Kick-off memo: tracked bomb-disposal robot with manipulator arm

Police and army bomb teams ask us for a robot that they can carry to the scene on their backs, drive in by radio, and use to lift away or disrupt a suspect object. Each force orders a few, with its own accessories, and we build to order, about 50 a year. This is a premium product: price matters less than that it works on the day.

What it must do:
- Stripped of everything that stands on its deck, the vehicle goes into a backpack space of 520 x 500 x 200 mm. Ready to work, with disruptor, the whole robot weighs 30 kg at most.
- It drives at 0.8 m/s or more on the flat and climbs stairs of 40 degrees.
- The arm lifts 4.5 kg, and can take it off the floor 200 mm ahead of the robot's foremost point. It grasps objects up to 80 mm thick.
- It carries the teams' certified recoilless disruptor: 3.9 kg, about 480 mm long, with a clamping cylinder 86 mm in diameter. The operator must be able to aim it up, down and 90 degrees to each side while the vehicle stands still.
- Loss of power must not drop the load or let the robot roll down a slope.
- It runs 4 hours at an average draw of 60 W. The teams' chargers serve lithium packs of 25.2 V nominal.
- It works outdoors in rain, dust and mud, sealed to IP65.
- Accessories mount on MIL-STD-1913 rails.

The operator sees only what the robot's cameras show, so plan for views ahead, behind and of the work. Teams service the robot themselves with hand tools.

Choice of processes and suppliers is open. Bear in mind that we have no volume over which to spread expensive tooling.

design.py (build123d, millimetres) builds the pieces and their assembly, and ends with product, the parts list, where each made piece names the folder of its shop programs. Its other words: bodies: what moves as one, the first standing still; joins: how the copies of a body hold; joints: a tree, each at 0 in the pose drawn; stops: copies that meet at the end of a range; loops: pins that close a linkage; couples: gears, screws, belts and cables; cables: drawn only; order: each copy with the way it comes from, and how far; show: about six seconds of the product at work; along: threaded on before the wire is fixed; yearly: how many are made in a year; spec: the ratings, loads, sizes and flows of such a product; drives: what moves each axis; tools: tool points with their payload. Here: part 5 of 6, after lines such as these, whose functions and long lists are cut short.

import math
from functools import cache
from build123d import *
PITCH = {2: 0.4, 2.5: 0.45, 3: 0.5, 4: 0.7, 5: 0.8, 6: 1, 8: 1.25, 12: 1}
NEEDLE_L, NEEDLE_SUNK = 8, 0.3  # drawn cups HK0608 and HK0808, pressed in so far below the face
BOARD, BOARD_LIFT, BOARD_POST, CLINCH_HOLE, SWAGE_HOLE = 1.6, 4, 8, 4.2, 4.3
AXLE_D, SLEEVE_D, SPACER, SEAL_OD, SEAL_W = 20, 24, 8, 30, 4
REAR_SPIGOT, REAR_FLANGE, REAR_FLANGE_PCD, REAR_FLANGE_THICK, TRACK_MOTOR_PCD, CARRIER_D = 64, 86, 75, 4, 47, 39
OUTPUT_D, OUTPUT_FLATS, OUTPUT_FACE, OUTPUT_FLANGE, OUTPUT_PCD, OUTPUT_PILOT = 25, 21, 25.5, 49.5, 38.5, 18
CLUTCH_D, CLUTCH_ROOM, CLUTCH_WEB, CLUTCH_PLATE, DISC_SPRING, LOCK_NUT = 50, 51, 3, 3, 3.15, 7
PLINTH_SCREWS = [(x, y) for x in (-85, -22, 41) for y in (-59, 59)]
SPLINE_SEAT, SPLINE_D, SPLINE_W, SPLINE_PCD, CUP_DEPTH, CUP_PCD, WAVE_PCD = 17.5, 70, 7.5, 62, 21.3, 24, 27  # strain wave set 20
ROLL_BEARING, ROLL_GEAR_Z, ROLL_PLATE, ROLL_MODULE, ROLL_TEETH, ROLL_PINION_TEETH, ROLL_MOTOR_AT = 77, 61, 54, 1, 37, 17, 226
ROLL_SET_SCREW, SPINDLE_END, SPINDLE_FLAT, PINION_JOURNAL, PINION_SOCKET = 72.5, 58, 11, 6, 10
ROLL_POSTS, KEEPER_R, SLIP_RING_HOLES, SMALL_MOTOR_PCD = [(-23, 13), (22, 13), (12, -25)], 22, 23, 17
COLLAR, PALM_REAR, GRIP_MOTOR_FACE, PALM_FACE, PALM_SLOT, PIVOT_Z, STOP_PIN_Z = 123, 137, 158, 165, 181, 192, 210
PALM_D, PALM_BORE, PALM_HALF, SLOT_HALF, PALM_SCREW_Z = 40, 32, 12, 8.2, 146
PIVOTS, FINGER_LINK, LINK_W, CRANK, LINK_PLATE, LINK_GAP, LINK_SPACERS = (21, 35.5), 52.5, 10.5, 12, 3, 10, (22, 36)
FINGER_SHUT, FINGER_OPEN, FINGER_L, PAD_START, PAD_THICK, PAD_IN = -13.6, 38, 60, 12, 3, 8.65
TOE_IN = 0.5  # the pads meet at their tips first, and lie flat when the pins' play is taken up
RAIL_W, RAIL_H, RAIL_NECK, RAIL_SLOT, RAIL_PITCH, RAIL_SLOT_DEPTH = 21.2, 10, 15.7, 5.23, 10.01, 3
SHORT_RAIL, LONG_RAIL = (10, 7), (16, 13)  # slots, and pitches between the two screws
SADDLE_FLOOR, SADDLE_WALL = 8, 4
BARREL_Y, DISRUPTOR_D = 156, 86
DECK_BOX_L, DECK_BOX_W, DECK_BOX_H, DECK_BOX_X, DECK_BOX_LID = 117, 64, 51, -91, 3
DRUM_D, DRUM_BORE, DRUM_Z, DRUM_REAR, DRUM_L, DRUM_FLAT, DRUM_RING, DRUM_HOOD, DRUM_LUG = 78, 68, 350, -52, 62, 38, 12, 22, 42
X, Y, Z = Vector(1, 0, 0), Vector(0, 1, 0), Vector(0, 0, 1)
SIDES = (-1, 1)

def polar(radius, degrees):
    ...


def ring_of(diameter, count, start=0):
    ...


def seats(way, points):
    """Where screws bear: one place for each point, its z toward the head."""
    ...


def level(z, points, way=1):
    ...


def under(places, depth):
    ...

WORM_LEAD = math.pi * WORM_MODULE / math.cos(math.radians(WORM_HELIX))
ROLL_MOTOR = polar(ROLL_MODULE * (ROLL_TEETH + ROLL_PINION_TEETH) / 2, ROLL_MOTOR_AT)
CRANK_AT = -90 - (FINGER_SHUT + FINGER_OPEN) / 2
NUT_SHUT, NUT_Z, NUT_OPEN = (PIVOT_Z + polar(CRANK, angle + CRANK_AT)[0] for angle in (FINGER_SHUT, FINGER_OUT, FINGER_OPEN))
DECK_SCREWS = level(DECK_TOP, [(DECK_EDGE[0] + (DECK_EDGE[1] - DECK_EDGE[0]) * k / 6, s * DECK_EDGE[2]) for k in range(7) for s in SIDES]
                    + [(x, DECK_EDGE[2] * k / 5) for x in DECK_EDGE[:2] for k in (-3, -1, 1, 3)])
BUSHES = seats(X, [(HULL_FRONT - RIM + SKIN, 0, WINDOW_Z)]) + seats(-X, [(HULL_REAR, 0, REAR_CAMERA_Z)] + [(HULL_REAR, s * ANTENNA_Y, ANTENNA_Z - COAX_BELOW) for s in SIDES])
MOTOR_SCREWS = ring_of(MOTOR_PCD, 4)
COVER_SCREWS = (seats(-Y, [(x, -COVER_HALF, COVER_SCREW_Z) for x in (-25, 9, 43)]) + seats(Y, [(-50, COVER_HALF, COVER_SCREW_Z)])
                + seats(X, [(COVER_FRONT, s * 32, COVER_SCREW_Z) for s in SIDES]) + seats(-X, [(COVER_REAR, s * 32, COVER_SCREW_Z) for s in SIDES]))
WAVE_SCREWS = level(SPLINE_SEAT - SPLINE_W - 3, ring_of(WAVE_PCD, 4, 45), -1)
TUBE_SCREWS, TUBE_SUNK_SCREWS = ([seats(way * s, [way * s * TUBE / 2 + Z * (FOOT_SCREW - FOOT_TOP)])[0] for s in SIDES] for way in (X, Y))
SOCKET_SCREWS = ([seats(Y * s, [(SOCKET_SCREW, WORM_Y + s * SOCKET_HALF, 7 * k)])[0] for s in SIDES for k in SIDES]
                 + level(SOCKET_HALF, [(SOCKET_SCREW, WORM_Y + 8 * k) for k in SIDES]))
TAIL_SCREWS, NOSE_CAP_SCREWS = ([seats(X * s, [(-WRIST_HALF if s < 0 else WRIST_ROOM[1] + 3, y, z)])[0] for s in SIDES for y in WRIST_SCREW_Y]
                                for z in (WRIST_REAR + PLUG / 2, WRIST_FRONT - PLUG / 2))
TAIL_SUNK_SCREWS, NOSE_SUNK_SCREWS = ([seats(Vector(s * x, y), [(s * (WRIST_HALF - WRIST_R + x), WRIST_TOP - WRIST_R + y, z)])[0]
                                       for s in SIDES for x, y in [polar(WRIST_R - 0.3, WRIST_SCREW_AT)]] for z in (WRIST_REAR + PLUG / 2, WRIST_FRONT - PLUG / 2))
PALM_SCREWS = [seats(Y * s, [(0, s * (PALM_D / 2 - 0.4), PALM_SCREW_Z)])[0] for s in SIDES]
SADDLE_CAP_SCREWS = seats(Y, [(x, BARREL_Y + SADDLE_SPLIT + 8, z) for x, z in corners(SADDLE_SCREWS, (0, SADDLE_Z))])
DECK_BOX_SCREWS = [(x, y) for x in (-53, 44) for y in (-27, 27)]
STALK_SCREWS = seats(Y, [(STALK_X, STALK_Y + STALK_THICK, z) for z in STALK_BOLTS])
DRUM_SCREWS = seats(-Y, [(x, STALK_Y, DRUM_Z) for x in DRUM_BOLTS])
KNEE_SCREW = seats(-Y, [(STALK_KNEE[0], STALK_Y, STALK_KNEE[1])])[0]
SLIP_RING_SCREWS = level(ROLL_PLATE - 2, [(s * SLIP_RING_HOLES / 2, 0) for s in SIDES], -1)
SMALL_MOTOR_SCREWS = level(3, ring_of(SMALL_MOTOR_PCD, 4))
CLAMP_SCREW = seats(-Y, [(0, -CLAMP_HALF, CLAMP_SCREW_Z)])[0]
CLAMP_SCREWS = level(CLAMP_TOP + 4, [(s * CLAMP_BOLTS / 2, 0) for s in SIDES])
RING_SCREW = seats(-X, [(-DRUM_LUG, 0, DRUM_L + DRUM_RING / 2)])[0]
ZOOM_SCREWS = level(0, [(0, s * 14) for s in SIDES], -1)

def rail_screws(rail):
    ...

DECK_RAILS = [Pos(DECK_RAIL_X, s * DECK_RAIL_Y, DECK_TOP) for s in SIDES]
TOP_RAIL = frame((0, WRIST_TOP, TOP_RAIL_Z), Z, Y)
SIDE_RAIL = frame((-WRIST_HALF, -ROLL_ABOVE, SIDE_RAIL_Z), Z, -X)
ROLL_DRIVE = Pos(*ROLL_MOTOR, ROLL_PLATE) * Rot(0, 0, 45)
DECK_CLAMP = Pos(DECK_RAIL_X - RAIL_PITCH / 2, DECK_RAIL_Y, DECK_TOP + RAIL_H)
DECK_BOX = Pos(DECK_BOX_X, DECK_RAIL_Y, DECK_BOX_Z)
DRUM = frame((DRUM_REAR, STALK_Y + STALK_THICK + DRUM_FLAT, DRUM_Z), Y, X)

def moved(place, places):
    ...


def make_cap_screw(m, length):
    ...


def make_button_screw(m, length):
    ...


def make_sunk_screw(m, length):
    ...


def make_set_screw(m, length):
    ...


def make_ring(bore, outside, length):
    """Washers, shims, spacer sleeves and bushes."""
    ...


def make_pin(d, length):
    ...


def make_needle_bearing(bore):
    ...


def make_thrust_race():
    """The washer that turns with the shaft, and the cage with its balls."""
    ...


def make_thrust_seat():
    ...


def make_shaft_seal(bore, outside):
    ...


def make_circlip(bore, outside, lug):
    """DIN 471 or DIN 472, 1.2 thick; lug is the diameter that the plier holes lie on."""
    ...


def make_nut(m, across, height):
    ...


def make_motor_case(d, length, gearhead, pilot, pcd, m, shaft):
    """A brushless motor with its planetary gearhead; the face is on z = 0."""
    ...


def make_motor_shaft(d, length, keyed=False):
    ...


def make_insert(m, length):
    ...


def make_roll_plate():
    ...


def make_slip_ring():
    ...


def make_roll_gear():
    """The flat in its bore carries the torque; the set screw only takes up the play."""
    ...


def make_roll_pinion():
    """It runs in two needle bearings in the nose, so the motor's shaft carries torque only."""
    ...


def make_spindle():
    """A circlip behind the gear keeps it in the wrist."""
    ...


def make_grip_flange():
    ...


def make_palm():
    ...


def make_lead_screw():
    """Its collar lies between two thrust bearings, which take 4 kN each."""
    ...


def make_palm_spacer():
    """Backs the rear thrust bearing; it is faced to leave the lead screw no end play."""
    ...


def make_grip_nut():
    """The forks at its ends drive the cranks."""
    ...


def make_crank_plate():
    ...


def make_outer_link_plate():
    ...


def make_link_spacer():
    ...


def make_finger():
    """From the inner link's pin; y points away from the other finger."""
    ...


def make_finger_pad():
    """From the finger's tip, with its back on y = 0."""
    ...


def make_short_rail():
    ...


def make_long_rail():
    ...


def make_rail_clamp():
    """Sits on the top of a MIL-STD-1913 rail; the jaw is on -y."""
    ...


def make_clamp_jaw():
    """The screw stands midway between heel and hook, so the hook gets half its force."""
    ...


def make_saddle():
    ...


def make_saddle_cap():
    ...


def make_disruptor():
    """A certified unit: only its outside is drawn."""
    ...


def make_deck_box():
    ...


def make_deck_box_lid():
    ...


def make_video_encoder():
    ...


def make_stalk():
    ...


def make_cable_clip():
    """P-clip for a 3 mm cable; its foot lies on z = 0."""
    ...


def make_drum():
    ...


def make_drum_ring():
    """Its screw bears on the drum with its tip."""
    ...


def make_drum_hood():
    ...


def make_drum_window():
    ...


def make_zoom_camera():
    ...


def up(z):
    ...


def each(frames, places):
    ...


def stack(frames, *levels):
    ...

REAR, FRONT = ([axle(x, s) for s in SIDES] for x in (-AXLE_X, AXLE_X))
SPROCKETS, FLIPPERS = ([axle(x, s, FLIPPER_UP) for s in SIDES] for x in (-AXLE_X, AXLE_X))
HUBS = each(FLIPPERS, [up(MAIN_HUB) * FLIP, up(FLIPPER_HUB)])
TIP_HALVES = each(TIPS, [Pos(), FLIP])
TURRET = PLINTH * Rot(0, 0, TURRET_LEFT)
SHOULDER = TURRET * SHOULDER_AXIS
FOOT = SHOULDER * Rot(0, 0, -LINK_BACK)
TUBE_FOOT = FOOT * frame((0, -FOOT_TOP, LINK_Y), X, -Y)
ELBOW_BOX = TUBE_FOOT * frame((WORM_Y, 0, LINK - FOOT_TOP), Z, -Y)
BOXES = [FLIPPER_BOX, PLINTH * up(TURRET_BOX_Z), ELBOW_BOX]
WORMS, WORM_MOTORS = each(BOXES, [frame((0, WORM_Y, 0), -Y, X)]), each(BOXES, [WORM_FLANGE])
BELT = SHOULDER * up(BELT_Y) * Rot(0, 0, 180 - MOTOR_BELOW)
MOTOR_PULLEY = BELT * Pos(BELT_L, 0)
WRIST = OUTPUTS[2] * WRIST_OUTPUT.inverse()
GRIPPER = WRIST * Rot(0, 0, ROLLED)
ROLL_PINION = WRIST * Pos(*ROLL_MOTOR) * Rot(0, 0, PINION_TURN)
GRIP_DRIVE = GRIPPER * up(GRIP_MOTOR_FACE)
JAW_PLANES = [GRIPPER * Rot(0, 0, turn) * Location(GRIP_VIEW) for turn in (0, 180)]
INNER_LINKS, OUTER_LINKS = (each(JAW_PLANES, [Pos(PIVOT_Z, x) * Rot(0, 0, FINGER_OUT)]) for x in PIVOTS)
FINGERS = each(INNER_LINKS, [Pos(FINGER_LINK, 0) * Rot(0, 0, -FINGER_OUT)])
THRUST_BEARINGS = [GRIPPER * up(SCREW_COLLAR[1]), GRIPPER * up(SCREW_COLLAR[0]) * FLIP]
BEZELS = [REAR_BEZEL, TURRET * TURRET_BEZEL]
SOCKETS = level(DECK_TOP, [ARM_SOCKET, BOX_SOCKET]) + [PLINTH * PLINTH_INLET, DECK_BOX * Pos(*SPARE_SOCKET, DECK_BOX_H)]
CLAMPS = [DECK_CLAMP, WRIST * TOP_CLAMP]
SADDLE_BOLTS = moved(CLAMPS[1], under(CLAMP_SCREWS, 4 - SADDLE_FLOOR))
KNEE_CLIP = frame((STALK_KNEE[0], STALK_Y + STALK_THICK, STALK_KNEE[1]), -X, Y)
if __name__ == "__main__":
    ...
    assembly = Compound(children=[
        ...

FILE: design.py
        WRIST * make_roll_plate(),  # Roll motor plate-1
        *[WRIST * place * make_button_screw(3, 8) for place in level(ROLL_PLATE, ROLL_POSTS, -1)],  # Roll plate screw
        WRIST * ROLL_DRIVE * make_motor_case(22, 60, 32, 9.96, SMALL_MOTOR_PCD, 2.5, 4),  # Roll motor-1
        ROLL_PINION * up(ROLL_PLATE) * make_motor_shaft(4, 13),  # Roll motor shaft-1
        *[place * make_sunk_screw(2.5, 6) for place in each([WRIST * ROLL_DRIVE, GRIP_DRIVE], SMALL_MOTOR_SCREWS)],  # Small motor screw
        ROLL_PINION * make_roll_pinion(),  # Roll pinion-1
        *[WRIST * place * make_needle_bearing(PINION_JOURNAL) for place in stack([Pos(*ROLL_MOTOR)], ROLL_BEARING + NEEDLE_L + 2 * NEEDLE_SUNK, ROLL_BEARING + NEEDLE_SUNK)],  # Roll pinion bearing
        WRIST * make_slip_ring(),  # Slip ring stator-1
        GRIPPER * up(ROLL_PLATE - 15) * make_pin(8, 30),  # Slip ring rotor-1
        *[WRIST * place * make_cap_screw(2.5, 5) for place in SLIP_RING_SCREWS],  # Slip ring screw
        GRIPPER * make_spindle(),  # Spindle-1
        GRIPPER * make_roll_gear(),  # Roll gear-1
        GRIPPER * seats(Y, [(0, SPINDLE_FLAT + 4, ROLL_SET_SCREW)])[0] * make_set_screw(4, 4),  # Roll gear screw-1
        GRIPPER * up(ROLL_GEAR_Z - 1.2) * make_circlip(23.9, 29.5, 30),  # Spindle circlip-1

        GRIP_DRIVE * make_grip_flange(),  # Grip motor flange-1
        GRIP_DRIVE * make_motor_case(22, 52, 24, 9.96, SMALL_MOTOR_PCD, 2.5, 4),  # Grip motor-1
        GRIP_DRIVE * make_motor_shaft(4, 9.5),  # Grip motor shaft-1
        GRIPPER * make_lead_screw(),  # Lead screw-1
        GRIPPER * up(PALM_SLOT - SEAL_W) * make_shaft_seal(8, 14),  # Lead screw seal-1
        *[place * make_thrust_race() for place in THRUST_BEARINGS],  # Thrust bearing race
        *[place * make_thrust_seat() for place in THRUST_BEARINGS],  # Thrust bearing seat
        GRIP_DRIVE * up(3) * make_palm_spacer(),  # Palm spacer-1
        GRIPPER * make_palm(),  # Palm-1
        *[GRIPPER * place * make_sunk_screw(4, 8) for place in PALM_SCREWS],  # Palm screw
        GRIPPER * up(NUT_Z) * make_grip_nut(),  # Grip nut-1
        *[place * make_pin(4, 2 * PALM_HALF) for place in stack(INNER_LINKS + OUTER_LINKS + [JAW_PLANES[0] * Pos(STOP_PIN_Z, 0)], -PALM_HALF)],  # Palm pin
        *[place * make_crank_plate() for place in stack(INNER_LINKS, LINK_GAP / 2, -LINK_GAP / 2 - LINK_PLATE)],  # Crank plate
        *[place * make_outer_link_plate() for place in stack(OUTER_LINKS, LINK_GAP / 2, -LINK_GAP / 2 - LINK_PLATE)],  # Link plate
        *[place * make_link_spacer() for place in each(INNER_LINKS + OUTER_LINKS, [Pos(x, 0) for x in LINK_SPACERS])],  # Link spacer
        *[place * Pos(*polar(CRANK, CRANK_AT), -8) * make_pin(4, 16) for place in INNER_LINKS],  # Crank pin
        *[place * make_finger() for place in FINGERS],  # Finger
        *[place * make_pin(4, 22) for place in each(FINGERS, [Pos(0, x - PIVOTS[0], -11) for x in PIVOTS])],  # Knuckle pin
        *[place * Pos(FINGER_L, PAD_THICK - PAD_IN) * Rot(0, 0, -TOE_IN) * make_finger_pad() for place in FINGERS],  # Finger pad

        *[place * make_short_rail() for place in DECK_RAILS + [WRIST * SIDE_RAIL]],  # Short rail
        WRIST * TOP_RAIL * make_long_rail(),  # Long rail-1
        *[place * make_button_screw(4, 12) for place in each(DECK_RAILS, rail_screws(SHORT_RAIL)) + moved(WRIST * TOP_RAIL, rail_screws(LONG_RAIL))],  # Rail screw
        *[WRIST * SIDE_RAIL * place * make_button_screw(4, 12) for place in rail_screws(SHORT_RAIL)],  # Side rail screw
        *[place * make_rail_clamp() for place in CLAMPS],  # Rail clamp
        *[place * make_clamp_jaw() for place in CLAMPS],  # Clamp shoe
        *[place * CLAMP_SCREW * make_cap_screw(5, 16) for place in CLAMPS],  # Clamp screw
        *[place * Pos(RAIL_PITCH, 0, 0.2 - RAIL_SLOT_DEPTH) * make_pin(5, 10) for place in CLAMPS],  # Recoil pin
        *[place * make_ring(5.3, 10, 1) for place in moved(DECK_CLAMP, CLAMP_SCREWS)],  # Carrier washer
        *[place * make_cap_screw(5, 12) for place in moved(DECK_CLAMP, stack(CLAMP_SCREWS, 1))],  # Carrier bolt
        *[place * make_ring(5.3, 10, SADDLE_FLOOR) for place in under(SADDLE_BOLTS, SADDLE_FLOOR)],  # Saddle sleeve
        *[place * make_ring(5.3, 15, 1) for place in SADDLE_BOLTS],  # Saddle washer
        *[place * make_cap_screw(5, 16) for place in stack(SADDLE_BOLTS, 1)],  # Saddle bolt
        WRIST * make_saddle(),  # Saddle-1
        WRIST * make_saddle_cap(),  # Saddle cap-1
        *[WRIST * place * make_insert(4, 8) for place in under(SADDLE_CAP_SCREWS, 8)],  # Saddle insert
        *[WRIST * place * make_cap_screw(4, 16) for place in SADDLE_CAP_SCREWS],  # Saddle screw
        WRIST * Pos(0, BARREL_Y) * make_disruptor(),  # Disruptor-1
        DECK_BOX * make_deck_box(),  # Deck box-1
        DECK_BOX * make_deck_box_lid(),  # Deck box lid-1
        *[DECK_BOX * place * make_sunk_screw(3, 8) for place in level(DECK_BOX_H, DECK_BOX_SCREWS)],  # Deck box screw
        DECK_BOX * up(DECK_BOX_H - DECK_BOX_LID) * make_video_encoder(),  # Video module-1
        Pos() * make_stalk(),  # Stalk-1
        *[place * make_cap_screw(5, 16) for place in STALK_SCREWS],  # Stalk bolt
        KNEE_SCREW * make_ring(6.4, 12, 1.6),  # Knee washer-1
        KNEE_SCREW * up(1.6) * make_button_screw(6, 20),  # Knee screw-1
        KNEE_CLIP * make_cable_clip(),  # Cable clip-1
        KNEE_CLIP * up(1.2) * make_nut(6, 10, 5.2),  # Knee nut-1
        DRUM * make_drum(),  # Camera drum-1
        *[place * make_button_screw(4, 12) for place in DRUM_SCREWS],  # Drum screw
        DRUM * make_zoom_camera(),  # Zoom camera-1
        *[DRUM * place * make_sunk_screw(3, 10) for place in ZOOM_SCREWS],  # Zoom camera screw
        DRUM * make_drum_ring(),  # Drum ring-1
        DRUM * RING_SCREW * up(8 - DRUM_LUG + (DRUM_BORE + 4) / 2) * make_button_screw(4, 8),  # Drum ring screw-1
        DRUM * up(DRUM_L + DRUM_RING + 4) * make_drum_window(),  # Drum window-1
        DRUM * make_drum_hood(),  # Drum hood-1
    ])


# ==== the product
def n(name, *numbers):
    return [f"{name}-{k}" for k in numbers or (1,)]


def lot(name, count, unit=0):
    """The copies that one of several like units has."""
    return n(name, *range(unit * count + 1, unit * count + count + 1))


def point(place, x=0, y=0, z=0):
    return [round(v, 3) for v in (place * Pos(x, y, z)).position]


def way(place, direction):
    return [round(v, 6) for v in (place * Pos(direction)).position - place.position]


WORLD = Pos()
BODIES = {"hull": []}
JOINS = []


def put(body, copies, place=WORLD, direction=Z, travel=60, **how):
    """A step of the order, which also says what the copies move with."""
    if body:
        BODIES.setdefault(body, []).extend(copies)
    return {"put": copies, **how} if "in_place" in how or "path" in how else {"put": copies, "from": way(place, direction), "travel": travel, **how}


def unit(fixed, moving, place=WORLD, direction=Z, travel=60):
    """Both parts of a bearing, motor or encoder, each as (body, copy)."""
    for body, copies in (fixed, moving):
        BODIES.setdefault(body, []).extend(copies)
    return put(None, fixed[1] + moving[1], place, direction, travel)


def join(how, first, second):
    JOINS.extend([a, b, how] for a in first for b in second)


def bearing(name, k, bodies, place, direction, into=(), onto=(), travel=60):
    """bodies: those of the outer and the inner ring. A ring is pressed into or onto the seat that is named; the others are push fits between shoulders, or bonded."""
    outer, inner = n(name + " outer ring", k), n(name + " inner ring", k)
    join("press", outer, into)
    join("press", inner, onto)
    return unit((bodies[0], outer), (bodies[1], inner), place, direction, travel)


def screws(body, copies, places, travel=30):
    """Each screw goes in along its own axis."""
    steps = {}
    for copy, place in zip(copies, places):
        steps.setdefault(tuple(way(place, Z)), []).append(copy)
    return [put(body, copies, WORLD, Vector(direction), travel) for direction, copies in steps.items()]


def group(name, steps, place=WORLD, direction=Z, travel=100, **how):
    return [{"group": name, "steps": steps}, put(None, ["@" + name], place, direction, travel, **how)]


def board_steps(board, k, sheet):
    join("press", lot("Board post", 4, k), sheet)
    return [put("hull", board), put("hull", lot("Board screw", 4, k))]


def socket_steps(k):
    return [put("hull", n(("Arm socket", "Socket")[k % 2], k // 2 + 1), SOCKETS[k]), put("hull", n("Socket nut", k + 1), SOCKETS[k], -Z, 22)]


def box_steps(k, name, on, moves):
    """A worm box with its output bearing, its seal and the worm's far bearing."""
    box, housing = BOXES[k], n("Worm box", k + 1)
    join("press", n("Output seal", k + 1), housing)
    return [
        put(on, housing),
        bearing("Output bearing", k + 1, (on, moves), box, -Z), put(on, n("Keeper ring", k + 1), box, -Z), put(on, lot("Keeper ring screw", 4, k), box, -Z),
        put(on, n("Output seal", k + 1), box), bearing("Worm tip bearing", k + 1, (on, name + " worm"), box, -X, travel=80)]


def gearing_steps(k, name, on, moves):
    """Clutch and wheel go onto the output shaft, the lid and the encoder follow, and the worm is then screwed into the wheel's throat."""
    box, spin, shaft, lid, worm = BOXES[k], name + " worm", n("Output shaft", k + 1), n("Box lid", k + 1), n("Worm", k + 1)
    motor, motor_shaft = (n("Flipper motor" + part) if k == 0 else n("Arm motor" + part, k) for part in ("", " shaft"))
    join("press", n("Encoder ring", k + 1), shaft)
    return [
        *(put(moves, copy, box, -Z) for copy in (n("Clutch spacer", k + 1), n("Clutch plate", 2 * k + 1), n("Worm wheel", k + 1), n("Clutch plate", 2 * k + 2),
                                                 n("Disc spring", k + 1), n("Lock nut", k + 1))),
        *group(name + " box lid", [put(on, lid), bearing("Lid bearing", k + 1, (on, moves), box, Z, into=lid)], box, -Z),
        put(on, lot("Box lid screw", 4, k), box, -Z),
        unit((on, n("Encoder reader", k + 1)), (moves, n("Encoder ring", k + 1)), box, -Z),
        put(on, lot("Reader screw", 2, k), box, -Z),
        *group(spin, [put(spin, worm), bearing("Worm bearing", k + 1, (on, spin), box, -X, onto=worm)], box, -X, 70, lead=round(WORM_LEAD, 4), at=point(WORMS[k])),
        put(on, n("Worm shim", k + 1), box, -X),
        *group(name + " motor", [unit((on, motor), (spin, motor_shaft)), put(on, n("Motor flange", k + 1), box, X), put(on, lot("Motor screw", 4, k), box, X)], box, -X),
        put(on, lot("Flange screw", 4, k), box, -X, 100)]


def rear_drive_steps(k, side):
    at, wheel, carrier, shaft = REAR[k], side + " track", n("Rear carrier", k + 1), n("Rear axle", k + 1)
    join("press", n("Axle seal", k + 1), carrier)
    join("snap", n("Axle circlip", k + 1), shaft)
    return [
        *group(side + " drive", [
            put("hull", carrier), put("hull", n("Rear carrier seal", k + 1), at, -Z), put("hull", n("Axle seal", k + 1), at), put(wheel, shaft, at),
            bearing("Rear bearing", 2 * k + 2, ("hull", wheel), at, -Z, onto=shaft),
            put(wheel, n("Inner spacer", k + 1), at, -Z), put("hull", n("Outer spacer", 2 * k + 1), at, -Z),
            bearing("Rear bearing", 2 * k + 1, ("hull", wheel), at, -Z, onto=shaft),
            put(wheel, n("Axle circlip", k + 1), at, -Z), put("hull", n("Outer spacer", 2 * k + 2), at, -Z),
            unit(("hull", n("Track motor", k + 1)), (wheel, n("Track motor shaft", k + 1)), at, -Z),
            put("hull", lot("Sealing washer", 4, k), at), put("hull", lot("Track motor screw", 4, k), at)], at, Z, 130),
        put("hull", lot("Rear carrier washer", 6, k), at), put("hull", lot("Rear carrier screw", 6, k), at)]


def front_carrier_steps(k, side):
    at, carrier, shaft = FRONT[k], n("Front carrier", k + 1), n("Half shaft", k + 1)
    join("press", n("Axle seal", k + 3), carrier)
    join("snap", n("Carrier circlip", k + 1), carrier)
    return [
        *group(side + " half shaft", [
            put("hull", carrier), put("hull", n("Front carrier seal", k + 1), at, -Z),
            bearing("Front bearing", 2 * k + 2, ("hull", "flippers"), at, -Z),
            put("flippers", n("Front inner spacer", k + 1), at, -Z), put("hull", n("Front outer spacer", k + 1), at, -Z),
            bearing("Front bearing", 2 * k + 1, ("hull", "flippers"), at, -Z),
            put("hull", n("Carrier circlip", k + 1), at, -Z), put("hull", n("Axle seal", k + 3), at), put("flippers", shaft, at, -Z, 140)], at),
        put("hull", lot("Front carrier screw", 4, k), at, Z, 110),
        put("flippers", n("Cross shaft screw", k + 1), FLIPPERS[0], Y, 80)]


def hub_steps(k, j, body, wheel):
    """A wheel on its gear hub and two bearings."""
    h = 2 * k + j
    at, hub = HUBS[h], n(("Gear hub", "Flipper hub")[j], k + 1)
    return group(body, [
        put(body, hub), bearing("Hub bearing", 2 * h + 1, (body, "flippers"), at, Z, into=hub),
        put("flippers", n("Inner spacer", h + 3), at), put(body, n("Outer spacer", h + 5), at),
        bearing("Hub bearing", 2 * h + 2, (body, "flippers"), at, Z, into=hub),
        put(body, n(wheel, k + 1), at), put(body, lot("Hub screw", 4, h), at, -Z)], FRONT[k])


def track_steps(body, name, k):
    track, cords, whole = n(name, k + 1), lot(name + " cord", 2, k), f"{HANDS[k]} {name.lower()} with its cords"
    join("overmould", track, cords)
    return [{"group": whole, "steps": [put(body, cords), put(body, track, in_place="poured")]},  # the rubber is pressed round them in its mould
            put(None, ["@" + whole], in_place="wound")]  # endless and limp: it is laid round its wheels while they stand closer


def running_gear_steps(k, side):
    at, lay, tip, one = FLIPPERS[k], side + " lay shaft", side + " tip wheel", k + 1
    join("press", lot("Lay shaft bearing", 2, k), n("Flipper root", one))
    join("snap", n("E-clip", one), n("Lay shaft", one))
    join("glue", n("Gear guard", one), n("Flipper root", one) + lot("Felt ring", 2, k))
    return [
        put("hull", n("Track guide", one), at), put("hull", lot("Guide washer", 2, k), at), put("hull", lot("Guide screw", 2, k), at),
        put("flippers", n("Sleeve", one), at, Z, 110),
        # both wheels are laid into the track on the bench, and go onto their axles together while the rear carrier is turned slack
        *group(side + " wheels and track", [put(side + " track", n("Sprocket", one)), *hub_steps(k, 0, side + " front wheel", "Front wheel"), *track_steps("hull", "Main track", k)], at),
        put(side + " track", n("Sprocket washer", one), at), put(side + " track", n("Sprocket screw", one), at),
        put("flippers", n("Root spacer", 2 * k + 1), at), put("flippers", n("Key", one), at, X, 10),
        *group(side + " flipper", [
            put("flippers", n("Flipper root", one)), put("flippers", n("Gear guard", one), at, -Z),
            *(put("flippers", n("Lay shaft bearing", 2 * k + j) + n("Felt ring", 2 * k + j), at, Z * s) for j, s in enumerate(SIDES, 1)),
            put(lay, n("Lay shaft", one), at, -Z), put(lay, n("Lay pinion", one), at), put(lay, n("E-clip", one), at, -X, 12),
            put("flippers", n("Flipper plate", 2 * k + 1), at), put("flippers", n("Flipper core", one), at),
            put("flippers", lot("Core spacer", 6, k) + lot("Blade spacer", 2, k), at),
            *group(side + " blade", [put("flippers", n("Tension blade", one)), bearing("Tip bearing", one, ("flippers", tip), at, Z, into=n("Tension blade", one))], at, X, 90),
            put("flippers", n("Flipper plate", 2 * k + 2), at), put("flippers", lot("Root screw", 3, k) + lot("Flipper screw", 5, k), at),
            put("flippers", lot("Flipper nut", 5, k), at, -Z), put(tip, n("Tip axle", one), at),
            *(put(tip, n(name, h + 1), TIP_HALVES[h]) for h in (2 * k, 2 * k + 1) for name in ("Tip wheel", "Tip washer", "Tip screw"))], at),
        put("flippers", n("Root spacer", 2 * k + 2), at),
        *hub_steps(k, 1, side + " flipper wheel", "Flipper wheel"),
        put("flippers", n("Hub cap", one), at), put("flippers", n("Hub cap screw", one), at),
        *track_steps("flippers", "Flipper track", k)]


def bezel_steps(k, body):
    return [put(body, n("Camera", k + 1), BEZELS[k]), put(body, n("Camera bezel", k + 1), BEZELS[k]), put(body, lot("Bezel screw", 4, k), BEZELS[k])]


def clamp_steps(k, body):
    at, clamp = CLAMPS[k], n("Rail clamp", k + 1)
    join("press", n("Recoil pin", k + 1), clamp)
    return [{"group": body + " rail clamp", "steps": [put(body, clamp), put(body, n("Recoil pin", k + 1), at, -Z)]},
            put(None, [f"@{body} rail clamp"], path=[way(at, Y * 4), way(at, Z * 40)]),
            put(body, n("Clamp shoe", k + 1), at, -Y, 15), put(body, n("Clamp screw", k + 1), at, -Y, 20)]


def platform_steps():
    join("glue", n("Nose window") + lot("Light bar", 2) + n("Nose gasket"), n("Nose frame"))
    join("press", lot("Cable bush", 4), n("Hull"))
    for k in (1, 2):
        join("press", n("Cable bush", k + 4), n("Antenna mount", k))
    join("press", lot("Clinch nut", 6), n("Tray"))
    join("press", lot("Bracket dowel", 2), n("Hull"))
    return [
        put("hull", n("Hull")), *screws("hull", lot("Cable bush", 4), BUSHES), put("hull", n("Nose camera"), WORLD, X), put("hull", lot("Nose camera screw", 2), WORLD, -X, 15),
        *group("tray", [
            put("hull", n("Tray")), put("hull", lot("Clinch nut", 6) + lot("Board post", 8), WORLD, -Z),
            put("hull", n("Radio") + n("Contact block"), WORLD, -Z), put("hull", lot("Underslung screw", 4)),
            put("hull", lot("Track controller", 2) + n("Computer")), put("hull", lot("Module screw", 6)),
            *board_steps(n("Power board"), 0, n("Tray")), *board_steps(n("Driver board"), 1, n("Tray"))]),
        put("hull", lot("Tray screw", 4)),
        *group("flipper drive", [
            *box_steps(0, "flipper", "hull", "flippers"), put("flippers", n("Output shaft"), BOXES[0]), *gearing_steps(0, "flipper", "hull", "flippers"),
            put("hull", n("Flipper bracket"), BOXES[0]), put("hull", lot("Box screw", 4), BOXES[0])], travel=110),
        put("hull", lot("Bracket dowel", 2), WORLD, X), put("hull", lot("Bracket screw", 4), WORLD, X), put("flippers", n("Cross shaft"), WORLD, -Y, 210),
        *(step for k, side in enumerate(HANDS) for step in front_carrier_steps(k, side) + rear_drive_steps(k, side)),
        *group("nose", [put("hull", n("Nose frame")), put("hull", n("Nose window") + lot("Light bar", 2) + n("Nose gasket"), WORLD, -X)], WORLD, X),
        put("hull", lot("Nose screw", 4), WORLD, X), *bezel_steps(0, "hull"),
        *(step for k, side in enumerate(HANDS, 1) for step in group(side + " antenna mount", [put("hull", n("Antenna mount", k)), put("hull", n("Cable bush", k + 4), WORLD, X)], WORLD, -X)),
        put("hull", lot("Antenna mount screw", 4), WORLD, -X),
        put("hull", n("Deck seal")),
        *group("deck", [
            put("hull", n("Deck")), put("hull", lot("Push button", 2)), put("hull", lot("Button nut", 2), WORLD, -Z), *socket_steps(0), *socket_steps(1),
            put("hull", lot("Short rail", 2)), put("hull", lot("Rail screw", 4))]),
        put("hull", lot("Deck screw", len(DECK_SCREWS))),
        *(step for k, side in enumerate(HANDS) for step in running_gear_steps(k, side))]


def turret_steps():
    housing, hub, cover, shaft = n("Shoulder housing"), n("Shoulder hub"), n("Input cover"), n("Input shaft")
    join("glue", n("Cable liner"), hub + n("Shoulder encoder ring"))
    join("glue", lot("Input bearing outer ring", 2), cover)
    join("glue", n("Turret liner"), n("Output shaft", 2))
    join("glue", n("Foot plate") + n("Worm box", 2), n("Plinth"))  # a flange sealant that stays soft
    join("glue", n("Output shaft", 2), n("Turret base"))  # the same sealant
    join("press", lot("Turret dowel", 2), n("Output shaft", 2))
    join("press", lot("Shoulder dowel", 2), hub)
    join("press", lot("Housing dowel", 2) + n("Turret stop pin"), n("Turret base"))
    join("press", n("Shoulder seal"), n("Bearing retainer"))
    join("glue", n("Turret base") + housing + n("Motor cap") + n("Camera", 2), n("Shoulder cover"))  # a bead of the same sealant
    join("press", lot("Cover insert", 4), n("Shoulder cover"))  # set with heat
    return [
        *group("plinth", [
            put("hull", n("Plinth")),
            *socket_steps(2),
            *group("turret drive", [
                *box_steps(1, "turret", "hull", "turret"),
                *group("turret shaft", [put("turret", n("Output shaft", 2)), put("turret", lot("Turret dowel", 2) + n("Turret liner"))]),
                *gearing_steps(1, "turret", "hull", "turret")], WORLD, -Z),
            put("hull", lot("Box screw", 4, 1)),
            *group("foot plate", [put("hull", n("Foot plate")), put("hull", lot("Board post", 4, 2), WORLD, -Z), *board_steps(n("Driver board", 2), 2, n("Foot plate"))], WORLD, -Z),
            put("hull", lot("Plinth screw", len(PLINTH_SCREWS)), WORLD, -Z)]),
        put("hull", lot("Thumb screw", 2) + lot("Foot bolt", 2)),
        *group("turret base", [
            put("turret", n("Turret base")), put("turret", n("Turret stop pin"), WORLD, -Z),
            *(put("turret", copies) for copies in (lot("Housing dowel", 2) + lot("Board spacer", 4), n("Driver board", 3), lot("Turret board screw", 4)))]),
        put("turret", lot("Turret screw", 4)),
        *group("shoulder", [
            put("turret", housing),
            *group("shoulder hub", [put("shoulder", hub), put("shoulder", lot("Shoulder dowel", 2), SHOULDER), bearing("Shoulder bearing", 1, ("turret", "shoulder"), SHOULDER, Z),
                                    put("shoulder", n("Cable liner"), SHOULDER, -Z)], SHOULDER),
            put("turret", n("Bearing retainer"), SHOULDER), put("turret", lot("Retainer screw", 8) + n("Shoulder seal"), SHOULDER),
            put("shoulder", n("Flexspline"), SHOULDER, -Z, 80), put("shoulder", lot("Flexspline screw", 8), SHOULDER, -Z, 80),
            put("turret", n("Circular spline"), SHOULDER, -Z),
            *group("shoulder input", [
                put("turret", cover), *(bearing("Input bearing", k, ("turret", "shoulder input"), SHOULDER, Z) for k in (1, 2)),
                *group("input shaft", [
                    put("shoulder input", shaft), put("shoulder input", n("Wave generator"), SHOULDER), put("shoulder input", lot("Wave generator screw", 4), SHOULDER, -Z)], SHOULDER),
                put("shoulder input", n("Input pulley"), SHOULDER, -Z), put("shoulder input", n("Pulley set screw", 2), BELT, Y, 20)], SHOULDER, -Z),
            put("turret", lot("Spline screw", 12), SHOULDER, -Z)]),
        put("turret", lot("Housing bolt", 2)),
        *group("motor stand", [
            put("turret", n("Motor stand")), unit(("turret", n("Shoulder motor")), ("shoulder motor", n("Shoulder motor shaft")), SHOULDER, -Z),
            put("turret", lot("Shoulder motor screw", 4), SHOULDER), put("shoulder motor", n("Motor pulley"), SHOULDER),
            put("shoulder motor", n("Pulley set screw"), MOTOR_PULLEY, Y)]),
        put("turret", n("Shoulder belt"), in_place="wound"),  # laid over both pulleys while the loose stand is pushed toward the shoulder
        put("turret", lot("Stand washer", 2)), put("turret", lot("Stand screw", 2)), put("turret", n("Reader post"), SHOULDER, -Z), put("turret", lot("Reader post screw", 2)),
        unit(("turret", n("Shoulder encoder reader")), ("shoulder", n("Shoulder encoder ring")), SHOULDER, -Z), put("turret", lot("Reader screw", 2, 3), SHOULDER, -Z),
        *group("shoulder cover", [put("turret", n("Shoulder cover")), put("turret", lot("Cover insert", 4), BEZELS[1]), *bezel_steps(1, "turret")]),
        *screws("turret", lot("Cover screw", len(COVER_SCREWS)), moved(TURRET, COVER_SCREWS), 12),
        put("turret", n("Motor cap"), SHOULDER, -Z), put("turret", lot("Motor cap screw", 3), SHOULDER, -Z)]


def finger_steps(k, name):
    inner, outer, finger = name + " crank", name + " link", name + " finger"
    steps = []
    for body, plates, spacers, pin in ((inner, lot("Crank plate", 2, k), lot("Link spacer", 2, k), k + 1), (outer, lot("Link plate", 2, k), lot("Link spacer", 2, k + 2), k + 3)):
        crank = n("Crank pin", k + 1) if body == inner else []
        join("press", spacers + crank, plates)
        steps += group(body, [put(body, plates[1:]), put(body, spacers + crank, JAW_PLANES[k]), put(body, plates[:1], JAW_PLANES[k])], JAW_PLANES[k], Y)
        steps.append(put("roll", n("Palm pin", pin), JAW_PLANES[k]))
    join("press", lot("Knuckle pin", 2, k), n("Finger", k + 1))
    join("glue", n("Finger pad", k + 1), n("Finger", k + 1))
    return steps + [put(finger, n("Finger", k + 1), FINGERS[k], X), put(finger, lot("Knuckle pin", 2, k), FINGERS[k]), put(finger, n("Finger pad", k + 1), FINGERS[k], -Y, 10)]


def wrist_nose_steps():
    nose, spindle = n("Wrist nose"), n("Spindle")
    join("glue", lot("Lamp", 4) + n("Wrist camera"), nose)
    join("press", n("Output seal", 4), nose)
    join("press", lot("Roll pinion bearing", 2), nose)
    join("snap", n("Spindle circlip"), spindle)
    join("glue", n("Slip ring rotor"), spindle)
    return [
        put("elbow", nose), put("elbow", lot("Lamp", 4) + n("Wrist camera") + n("Output seal", 4), WRIST),
        *(put("elbow", [copy], WRIST, -Z) for copy in lot("Roll pinion bearing", 2)), bearing("Roll bearing", 2, ("elbow", "roll"), WRIST, -Z),
        put("roll", n("Roll inner spacer"), WRIST, -Z), put("elbow", n("Roll outer spacer"), WRIST, -Z),
        bearing("Roll bearing", 1, ("elbow", "roll"), WRIST, -Z),
        put("elbow", lot("Keeper washer", 2), WRIST, -Z), put("elbow", lot("Keeper screw", 2), WRIST, -Z), put("roll", spindle, WRIST),
        put("roll", n("Roll gear"), WRIST, -Z), put("roll", n("Spindle circlip"), WRIST, -Z), put("roll", n("Roll gear screw"), GRIPPER, Y, 25),
        put("roll pinion", n("Roll pinion"), WRIST, -Z), put("elbow", lot("Standoff", 3), WRIST, -Z),
        *group("roll drive", [
            put("elbow", n("Roll motor plate")), unit(("elbow", n("Roll motor")), ("roll pinion", n("Roll motor shaft")), WRIST, -Z),
            put("elbow", lot("Small motor screw", 4), WRIST),
            unit(("elbow", n("Slip ring stator")), ("roll", n("Slip ring rotor")), WRIST, -Z), put("elbow", lot("Slip ring screw", 2), WRIST, -Z)], WRIST, -Z),
        put("elbow", lot("Roll plate screw", 3), WRIST, -Z)]


def gripper_steps():
    palm = n("Palm")
    join("press", n("Grip motor flange"), n("Spindle"))
    join("press", lot("Palm pin", 5) + n("Lead screw seal"), palm)
    join("glue", palm, n("Spindle"))  # a flange sealant that stays soft
    front, rear = (unit(("roll", n("Thrust bearing seat", k)), ("lead screw", n("Thrust bearing race", k)), WRIST, -Z) for k in (1, 2))
    return [
        *group("grip drive", [
            unit(("roll", n("Grip motor")), ("lead screw", n("Grip motor shaft"))), put("roll", n("Grip motor flange"), WRIST), put("roll", lot("Small motor screw", 4, 1), WRIST)],
               WRIST),
        *group("palm", [put("roll", palm), put("roll", n("Lead screw seal"), WRIST), front, put("lead screw", n("Lead screw"), WRIST, -Z, 80), rear, put("roll", n("Palm spacer"), WRIST, -Z)], WRIST),
        *screws("roll", lot("Palm screw", 2), moved(GRIPPER, PALM_SCREWS)),
        put("grip", n("Grip nut"), WRIST), put("roll", n("Palm pin", 5), GRIPPER, Y),
        *finger_steps(0, "upper"), *finger_steps(1, "lower")]


def arm_steps():
    join("glue", n("Link tube"), n("Link foot"))
    join("glue", n("Elbow liner"), n("Output shaft", 3))
    join("glue", n("Wrist tail") + n("Wrist nose"), n("Wrist housing"))  # a flange sealant that stays soft
    join("glue", n("Foot lid"), n("Link foot"))  # the same sealant
    join("glue", n("Box lid", 3), n("Worm box", 3))  # the same sealant
    join("glue", n("Elbow spacer"), n("Output shaft", 3) + n("Wrist housing"))  # the same sealant
    join("glue", n("Elbow cover"), n("Box lid", 3) + n("Link tube") + n("Link head"))  # the same sealant
    join("glue", n("Link head"), n("Link tube") + n("Worm box", 3))  # the same sealant
    join("press", lot("Swaged post", 4), n("Wrist board"))
    join("press", lot("Elbow dowel", 2), n("Output shaft", 3))
    return [
        put("shoulder", n("Link foot"), FOOT), put("shoulder", lot("Link foot screw", 8), FOOT), put("shoulder", n("Link tube"), TUBE_FOOT),
        *screws("shoulder", lot("Tube screw", 2) + lot("Tube side screw", 2), moved(TUBE_FOOT, TUBE_SCREWS + TUBE_SUNK_SCREWS), 15),
        put("shoulder", n("Foot lid"), FOOT), put("shoulder", lot("Foot lid screw", 4), FOOT),
        *group("wrist and elbow", [
            put("elbow", n("Wrist housing")), put("elbow", n("Elbow spacer"), ELBOW_BOX, -Z),
            *group("elbow shaft", [put("elbow", n("Output shaft", 3)), put("elbow", lot("Elbow dowel", 2) + n("Elbow liner"), ELBOW_BOX)], ELBOW_BOX, -Z),
            put("elbow", lot("Elbow bolt", 4), ELBOW_BOX, -Z),
            *group("elbow drive", [*box_steps(2, "elbow", "shoulder", "elbow"), put("shoulder", n("Link head"), ELBOW_BOX), put("shoulder", lot("Box screw", 4, 2), ELBOW_BOX)],
                   ELBOW_BOX, -Z),
            *gearing_steps(2, "elbow", "shoulder", "elbow")], TUBE_FOOT),
        *screws("shoulder", lot("Link head screw", len(SOCKET_SCREWS)), moved(ELBOW_BOX, SOCKET_SCREWS)),
        put("shoulder", n("Elbow cover"), ELBOW_BOX, -Z), put("shoulder", lot("Elbow cover screw", 2), ELBOW_BOX, -Z),
        # the nose's leads reach the far end of the housing, where they are plugged into the board before the tail closes it
        *group("wrist nose", wrist_nose_steps(), WRIST, Z, 110),
        *group("wrist board", [put("elbow", n("Wrist board")), put("elbow", lot("Swaged post", 4), WRIST, -Y)], WRIST, -Z),
        put("elbow", lot("Wrist board screw", 4), WRIST, -Y, 15),
        *group("wrist tail", [put("elbow", n("Wrist tail")), put("elbow", n("Firing module"), WRIST), put("elbow", n("Firing module nut"), WRIST, -Z)], WRIST, -Z),
        *screws("elbow", lot("Wrist screw", 8) + lot("Wrist top screw", 4), moved(WRIST, TAIL_SCREWS + NOSE_CAP_SCREWS + TAIL_SUNK_SCREWS + NOSE_SUNK_SCREWS), 12),
        *gripper_steps(),
        put("elbow", n("Long rail"), WRIST, Y), put("elbow", n("Rail screw", 5, 6), WRIST, Y),
        put("elbow", n("Short rail", 3), WRIST, -X), put("elbow", lot("Side rail screw", 2), WRIST, -X)]

def payload_steps():
    join("press", lot("Saddle insert", 4), n("Saddle"))  # set with heat
    # saddle and cap stand 1 mm apart, so their four screws clamp the disruptor; no join names a clamp in two pieces
    join("glue", n("Video module"), n("Deck box lid"))
    join("glue", n("Deck box lid"), n("Deck box"))  # a flange sealant that stays soft
    join("glue", n("Drum hood"), n("Camera drum"))
    join("glue", n("Drum window"), n("Drum hood"))
    join("glue", n("Cell pack") + n("Battery cap") + n("Charge gauge") + n("Battery gasket") + lot("Battery spacer", 2), n("Battery case"))
    join("glue", n("Battery plug"), n("Battery cap"))
    return [
        *clamp_steps(0, "hull"), put("hull", n("Deck box")), put("hull", lot("Carrier washer", 2)), put("hull", lot("Carrier bolt", 2)), put("hull", lot("Cable gland", 2), WORLD, Y),
        *group("deck box lid", [put("hull", n("Deck box lid")), *socket_steps(3), put("hull", n("Video module"), WORLD, -Z), put("hull", n("Dust cap"))]),
        put("hull", lot("Deck box screw", 4)),
        *group("stalk camera", [
            put("hull", n("Camera drum")), put("hull", n("Cable gland", 3), DRUM, -Z), put("hull", n("Zoom camera"), DRUM, Z, 90), put("hull", lot("Zoom camera screw", 2), DRUM, -Z),
            *(put("hull", n(name), DRUM) for name in ("Drum ring", "Drum window", "Drum hood")), put("hull", n("Drum ring screw"), DRUM, -X),
            put("hull", n("Stalk"), WORLD, -Y), put("hull", lot("Drum screw", 2) + n("Knee washer"), WORLD, -Y), put("hull", n("Knee screw"), WORLD, -Y),
            put("hull", n("Cable clip"), WORLD, Y, 15), put("hull", n("Knee nut"), WORLD, Y, 15)], WORLD, Y),
        put("hull", lot("Stalk bolt", 2), WORLD, Y),
        *screws("hull", n("Arm plug") + n("Plug") + n("Booted plug"), SOCKETS, 10),
        *(put("hull", [f"Antenna {part}-{k}" for part in ("base", "stem", "nut", "whip")]) for k in (1, 2)),
        *group("battery", [
            put("hull", n("Battery case")), put("hull", n("Cell pack") + n("Battery gasket"), WORLD, Y, 180), put("hull", n("Charge gauge") + lot("Battery spacer", 2), WORLD, -Y),
            *group("battery cap", [put("hull", n("Battery cap")), put("hull", n("Battery plug"), WORLD, -Y)], WORLD, Y)], WORLD, -Y, 240),
        put("hull", lot("Battery screw", 2), WORLD, -Y, 110),
        *clamp_steps(1, "elbow"),
        *group("saddle", [put("elbow", n("Saddle")), put("elbow", lot("Saddle insert", 4), WRIST, Y)], WRIST, Y),
        *(put("elbow", lot("Saddle " + part, 2), WRIST, Y, 130) for part in ("sleeve", "washer", "bolt")),
        put("elbow", n("Disruptor"), WRIST, -Z, 350), put("elbow", n("Saddle cap"), WRIST, Y), put("elbow", lot("Saddle screw", 4), WRIST, Y)]


def hinge(name, on, place, direction=Z, at=(0, 0, 0), **more):
    return {"name": name, "type": "hinge", "on": on, "moves": name, "at": point(place, *at), "axis": way(place, direction), **more}


def made(material, finish, *names):
    return {name: {"folder": name.lower().replace(" ", "_"), "material": material, "finish": finish} for name in names}


def bought(what, *names, **facts):
    return {name: {"bought": what, **facts} for name in names}


def pair(what, first, second, grams, finish="steel", **facts):
    """A bought unit in two parts; the facts belong to the first."""
    return {**bought(what, first, grams=grams[0], finish=finish, **facts), **bought(what, second, grams=grams[1], finish="steel")}


def rings(what, *names):
    return bought(what, *(f"{name} {ring} ring" for name in names for ring in ("inner", "outer")))


def threads(places, m, depth, male=False, pitch=None):
    return [{"male": male, "d": m, "pitch": pitch or PITCH[m], "from": point(place), "to": point(place, z=-depth)} for place in places]


HANDS = ("right", "left")
ORDER = platform_steps() + turret_steps() + arm_steps() + payload_steps()
ALUMINIUM, STRONG_ALUMINIUM, SHEET = "aluminium 6061-T6", "aluminium 7075-T6", "aluminium 5052-H32"
CHARCOAL, BLACK, SLATE, NYLON = "#3b3c3e anodised aluminium", "#232426 anodised aluminium", "#434d63 anodised aluminium", "#262729 plastic"
ORIGIN = [WORLD]

PIECES = {
    **made(ALUMINIUM, BLACK, "Hull", "Nose frame", "Camera bezel", "Antenna mount", "Rear carrier", "Front carrier", "Flipper bracket", "Worm box", "Box lid", "Motor flange",
           "Plinth", "Foot plate", "Turret base", "Motor stand", "Reader post", "Shoulder housing", "Input cover", "Bearing retainer", "Flipper plate",
           "Tension blade", "Elbow spacer", "Rail clamp", "Clamp shoe", "Deck box", "Deck box lid"),
    **made(ALUMINIUM, CHARCOAL, "Link foot", "Link head", "Wrist tail", "Wrist nose", "Stalk", "Camera drum", "Drum hood"),
    **made("aluminium 6063-T6", CHARCOAL, "Link tube", "Wrist housing", "Short rail", "Long rail"),
    **made(ALUMINIUM, "#7b8087 anodised aluminium", "Deck"),
    **made(ALUMINIUM, "aluminium", "Hub cap", "Foot lid", "Drum ring", "Inner spacer", "Outer spacer", "Front inner spacer", "Front outer spacer", "Root spacer",
           "Roll inner spacer", "Roll outer spacer", "Cable liner", "Roll motor plate", "Grip motor flange", "Palm spacer", "Keeper ring"),
    **made(SHEET, "aluminium", "Tray"),
    **made(STRONG_ALUMINIUM, BLACK, "Half shaft", "Gear hub", "Flipper hub", "Flipper root", "Output shaft", "Shoulder hub", "Input shaft", "Spindle", "Roll gear"),
    **made(STRONG_ALUMINIUM, SLATE, "Palm", "Finger", "Crank plate", "Link plate"),
    **made("stainless steel 303", "stainless steel", "Rear axle", "Sleeve", "Tip axle", "Lead screw", "Link spacer"),
    **made("stainless steel 420", "stainless steel", "Lay pinion"),
    **made("case-hardening steel 16MnCr5", "blackened steel", "Lay shaft", "Roll pinion"),
    **made("alloy steel 42CrMo4", "blackened steel", "Worm", "Cross shaft"),
    **made("steel C45", "blackened steel", "Clutch plate", "Clutch spacer"),
    **made("phosphor bronze", "bronze", "Grip nut"),
    **made("PA12", NYLON, "Sprocket", "Front wheel", "Flipper wheel", "Tip wheel", "Flipper core", "Track guide", "Battery cap", "Gear guard", "Motor cap"),
    **made("PA12", "#3b3c3e plastic", "Battery case", "Shoulder cover", "Elbow cover", "Saddle", "Saddle cap"),
    **made("PC", "clear", "Nose window", "Drum window"),
    **made("rubber NR", "#2c2c2b rubber", "Main track", "Flipper track"),
    **made("rubber NBR", "black rubber", "Finger pad"),
    **made("foam", "black foam", "Battery gasket", "Nose gasket"),
    **made("felt", "dark grey felt", "Felt ring"),
    **made("FR4", "green", "Power board", "Driver board", "Wrist board"),

    **bought("ISO4762 M2.5x5", "Slip ring screw"), **bought("ISO4762 M2.5x10", "Reader screw"),
    **bought("ISO4762 M3x8", "Nose camera screw", "Tray screw", "Elbow cover screw"), **bought("ISO4762 M3x10", "Flange screw"),
    **bought("ISO4762 M3x16", "Spline screw"),
    **bought("ISO4762 M4x10", "Nose screw", "Rear carrier screw", "Front carrier screw", "Stand screw"), **bought("ISO4762 M4x12", "Bracket screw"),
    **bought("ISO4762 M4x16", "Track motor screw", "Link foot screw", "Antenna mount screw", "Saddle screw"),
    **bought("ISO4762 M5x12", "Carrier bolt", "Flexspline screw"), **bought("ISO4762 M5x16", "Stalk bolt", "Clamp screw", "Saddle bolt"), **bought("ISO4762 M6x25", "Housing bolt"),
    **bought("ISO4762 M8x16", "Sprocket screw"),
    **bought("ISO7380 M3x8", "Underslung screw", "Module screw", "Board screw", "Cover screw", "Foot lid screw", "Wrist screw", "Roll plate screw", "Reader post screw"),
    **bought("ISO7380 M3x10", "Turret board screw"), **bought("ISO7380 M3x20", "Bezel screw"), **bought("ISO7380 M4x8", "Tip screw", "Keeper screw", "Drum ring screw"),
    **bought("ISO7380 M4x10", "Guide screw", "Tube screw", "Deck screw"),
    **bought("ISO7380 M4x12", "Rail screw", "Side rail screw", "Drum screw"), **bought("ISO7380 M4x20", "Flipper screw"), **bought("ISO7380 M4x25", "Root screw"),
    **bought("ISO7380 M6x10", "Foot bolt"), **bought("ISO7380 M6x20", "Knee screw"), **bought("ISO7380 M8x16", "Hub cap screw"),
    **bought("ISO10642 M2.5x6", "Small motor screw", "Keeper ring screw"), **bought("ISO10642 M2.5x10", "Retainer screw"),
    **bought("ISO10642 M3x8", "Shoulder motor screw", "Deck box screw", "Wrist board screw"),
    **bought("ISO10642 M3x10", "Motor screw", "Plinth screw", "Wave generator screw", "Zoom camera screw", "Tube side screw", "Wrist top screw"),
    **bought("ISO10642 M3x6", "Link head screw"), **bought("ISO10642 M4x8", "Palm screw"), **bought("ISO10642 M4x10", "Turret screw"),
    **bought("ISO10642 M4x12", "Box screw", "Box lid screw"), **bought("ISO10642 M4x20", "Elbow bolt"),
    **bought("ISO4026 M3x5", "Pulley set screw"),
    **bought("ISO4026 M4x4", "Roll gear screw"), **bought("ISO4026 M4x6", "Cross shaft screw"),
    **bought("TAPPING 2.2x9.5", "Motor cap screw"), **bought("TAPPING 2.9x13", "Hub screw"),
    **bought("ISO2338 4x10", "Turret dowel"), **bought("ISO2338 5x12", "Shoulder dowel", "Turret stop pin"), **bought("ISO2338 5x16", "Housing dowel"),
    **bought("ISO2338 4x16", "Crank pin", "Elbow dowel", "Bracket dowel"), **bought("ISO2338 4x22", "Knuckle pin"), **bought("ISO2338 4x24", "Palm pin"), **bought("ISO2338 5x10", "Recoil pin"),
    **bought("ISO7089 M4", "Guide washer", "Keeper washer", "Rear carrier washer", "Stand washer"), **bought("ISO7089 M5", "Carrier washer"), **bought("ISO7089 M6", "Knee washer"), **bought("ISO7089 M8", "Sprocket washer"),
    **bought("ISO4032 M4", "Flipper nut"), **bought("ISO4032 M6", "Knee nut"), **bought("DIN6799 6", "E-clip"),
    **bought("INSERT M3x6", "Cover insert"), **bought("INSERT M4x8", "Saddle insert"), **bought("CLINCH M3", "Clinch nut"), **bought("STANDOFF M3x8", "Board post"),
    **bought("large washer ISO7093 M4, 12 x 1, stainless steel", "Tip washer", material="stainless steel 304"),
    **bought("large washer ISO7093 M5, 15 x 1, stainless steel", "Saddle washer", material="stainless steel 304"),
    **bought("aluminium round spacer M5 x 8, plain, outside 10", "Saddle sleeve", material=ALUMINIUM),
    **bought("shim ring 17 x 24 x 0.3, steel, DIN 988, chosen to leave no end play", "Worm shim", material="spring steel"),
    **bought("thin panel nut M12x1, hexagon 14, 2.5 thick, brass", "Firing module nut", material="brass C360", finish="nickel", threads=threads([up(2.5)], 12, 2.5)),
    **bought("bonded sealing washer M4, 4.1 x 7.2 x 1, stainless steel with a nitrile lip", "Sealing washer", material="stainless steel 304"),
    **bought("thin panel nut M16x1, hexagon 19, 2.5 thick, brass", "Button nut", material="brass C360", finish="nickel", threads=threads([up(2.5)], 16, 2.5, pitch=1)),
    **bought("thin panel nut M16x1.5, hexagon 19, 2.8 thick, brass", "Socket nut", material="brass C360", finish="nickel", threads=threads([up(2.8)], 16, 2.8, pitch=1.5)),
    **{name: {"bought": f"aluminium round spacer M4 x {length}, plain, outside 8", "material": ALUMINIUM}
       for name, length in (("Blade spacer", 3), ("Battery spacer", 5), ("Core spacer", 10))},
    **bought("sealed cable gland M8, for a 3 mm cable, IP68", "Cable gland", grams=6, finish="nickel", threads=threads(ORIGIN, 8, 8, True)),
    **bought("sealing cable bush for a 7 mm hole and a 3 mm cable, EPDM", "Cable bush", material="rubber EPDM", finish="black rubber"),
    **bought("nylon tube 12 x 10, cut to 60", "Turret liner", material="PA6", finish="black plastic"),
    **bought("nylon tube 12 x 10, cut to 70", "Elbow liner", material="PA6", finish="black plastic"),
    **bought("socket cap screw M4 x 12 with a captive washer 12 x 1, stainless steel", "Battery screw", material="stainless steel 304", threads=threads(ORIGIN, 4, 11, True)),
    **bought("knurled thumb screw M6 x 10, stainless steel, blackened", "Thumb screw", finish="blackened steel", threads=threads(ORIGIN, 6, 10, True)),
    **bought("shaft circlip DIN 471 20 x 1.2, groove 19 x 1.3", "Axle circlip", material="spring steel", flexible=True),
    **bought("shaft circlip DIN 471 25 x 1.2, groove 23.9 x 1.3", "Spindle circlip", material="spring steel", flexible=True),
    **bought("bore circlip DIN 472 32 x 1.2, groove 33.7 x 1.3", "Carrier circlip", material="spring steel", flexible=True),
    **bought("round-ended key 6 x 6 x 14, DIN 6885 A", "Key", material="steel C45"),
    **bought("disc spring DIN 2093 A 50, 50 x 25.4 x 3, drawn as pressed", "Disc spring", material="spring steel", finish="blackened steel"),
    **bought("lock nut KM5, M25 x 1.5, self-locking", "Lock nut", material="steel C45", threads=threads([up(LOCK_NUT)], OUTPUT_D, LOCK_NUT, pitch=1.5)),
    **bought("needle roller bearing for a shaft of 8, HK0808, cup and needles as one ring", "Lay shaft bearing", grams=2.7, finish="steel"),
    **bought("needle roller bearing for a shaft of 6, HK0608, cup and needles as one ring", "Roll pinion bearing", grams=2.1, finish="steel"),
    **bought("throated worm wheel, module 1.5, 40 teeth, for a single-start right-hand worm of 18, bored and recessed by its maker", "Worm wheel", material="phosphor bronze",
             finish="bronze"),
    **bought("round spacer M3 x 4, bore 3.2, outside 6, nylon", "Board spacer", material="PA6", finish="white plastic"),
    **bought("press-in standoff for circuit boards M3 x 4, tapped through", "Swaged post", material="stainless steel 303", threads=threads([up(BOARD_LIFT + 1.5)], 3, BOARD_LIFT + 1.5)),
    **bought("hexagon standoff M3 x 20, male and female", "Standoff", material="stainless steel 303", threads=threads(ORIGIN, 3, 6, True) + threads([up(20)], 3, 7)),
    **bought("P-clip for 3 mm cable, M6, nylon", "Cable clip", material="PA6", finish="black plastic"),
    **bought("endless aramid cord band 1040 x 22 x 0.8, rubber-dipped", "Main track cord", material="aramid", grams=24, finish="#2c2c2b rubber"),
    **bought("endless aramid cord band 768 x 13 x 0.8, rubber-dipped", "Flipper track cord", material="aramid", grams=10, finish="#2c2c2b rubber"),
    **bought("O-ring 365 x 2, NBR", "Deck seal", material="rubber NBR", finish="black rubber"),
    **bought("O-ring 64 x 1.5, NBR", "Rear carrier seal", material="rubber NBR", finish="black rubber"),
    **bought("O-ring 39 x 1.5, NBR", "Front carrier seal", material="rubber NBR", finish="black rubber"),
    **bought("shaft seal 24 x 30 x 4, NBR", "Axle seal", material="rubber NBR", finish="black rubber"),
    **bought("shaft seal 28 x 35 x 4, NBR", "Output seal", material="rubber NBR", finish="black rubber"),
    **bought("shaft seal 54 x 62 x 4, NBR", "Shoulder seal", material="rubber NBR", finish="black rubber"),
    **bought("shaft seal 8 x 14 x 4, NBR", "Lead screw seal", material="rubber NBR", finish="black rubber"),
    **rings("BEARING 6804", "Rear bearing", "Front bearing", "Hub bearing", "Lid bearing"), **rings("BEARING 608", "Tip bearing"),
    **rings("BEARING 6802", "Input bearing"), **rings("BEARING 6805", "Roll bearing"),
    **pair("angular contact ball bearing 708 A, 8 x 22 x 7", "Worm tip bearing outer ring", "Worm tip bearing inner ring", (8, 4)),
    **pair("angular contact ball bearing 7901 A, 12 x 24 x 6", "Worm bearing outer ring", "Worm bearing inner ring", (7, 4)),
    **pair("thrust ball bearing F10-18M, 10 x 18 x 5.5", "Thrust bearing seat", "Thrust bearing race", (2, 3.4)),
    **pair("crossed roller bearing 25 x 41 x 8, sealed", "Output bearing outer ring", "Output bearing inner ring", (24, 18)),
    **pair("crossed roller bearing 50 x 66 x 8, sealed", "Shoulder bearing outer ring", "Shoulder bearing inner ring", (44, 36)),

    **pair("brushless motor 24 V 150 W with planetary gearhead 30:1, 10 N m, Hall sensors, encoder, spring-set brake", "Track motor", "Track motor shaft", (780, 30), "black paint",
           threads=threads(level(0, ring_of(TRACK_MOTOR_PCD, 4)), 4, 8)),
    **pair("brushless motor 24 V 40 W with planetary gearhead 30:1, Hall sensors", "Flipper motor", "Flipper motor shaft", (230, 6), threads=threads(level(0, MOTOR_SCREWS), 3, 6)),
    **pair("brushless motor 24 V 20 W with planetary gearhead 25:1, Hall sensors", "Arm motor", "Arm motor shaft", (150, 6), threads=threads(level(0, MOTOR_SCREWS), 3, 6)),
    **pair("brushless motor 24 V 40 W with planetary gearhead 4.8:1, Hall sensors, spring-set brake", "Shoulder motor", "Shoulder motor shaft", (180, 6),
           threads=threads(level(0, MOTOR_SCREWS), 3, 6)),
    **pair("brushless motor 24 V 10 W with planetary gearhead 150:1, Hall sensors, encoder", "Roll motor", "Roll motor shaft", (105, 3),
           threads=threads(level(0, ring_of(SMALL_MOTOR_PCD, 4)), 2.5, 5)),
    **pair("brushless motor 24 V 12 W with planetary gearhead 62:1, Hall sensors, encoder", "Grip motor", "Grip motor shaft", (90, 2),
           threads=threads(level(0, ring_of(SMALL_MOTOR_PCD, 4)), 2.5, 5)),
    **bought(REDUCER := "strain wave reducer, high-torque cup component set 20, 160 to 1, 52 N m", "Circular spline", grams=95, finish="steel"),
    **bought(REDUCER, "Flexspline", grams=45, finish="steel"),
    **bought(REDUCER, "Wave generator", grams=84, finish="steel", threads=threads(under(WAVE_SCREWS, 3), 3, SPLINE_W)),
    **bought("timing belt round-tooth 3 mm, 9 wide, endless, 225 long, 75 teeth", "Shoulder belt", material="rubber CR", finish="black rubber", flexible=True),
    **bought("hubless timing pulley HTD 3M, 20 teeth, bore 6, with set screw hole", "Motor pulley", material=ALUMINIUM, threads=threads(seats(X, [(9, 0, 0)]), 3, 6)),
    **bought("hubless timing pulley HTD 3M, 40 teeth, bore 15, with set screw hole", "Input pulley", material=ALUMINIUM, threads=threads(seats(X, [(18, 0, 0)]), 3, 10.5)),
    **pair("absolute magnetic ring encoder, bore 20, 5 V", "Encoder reader", "Encoder ring", (4, 14), "black plastic"),
    **pair("absolute magnetic ring encoder, bore 10, 5 V", "Shoulder encoder reader", "Shoulder encoder ring", (4, 16), "black plastic"),
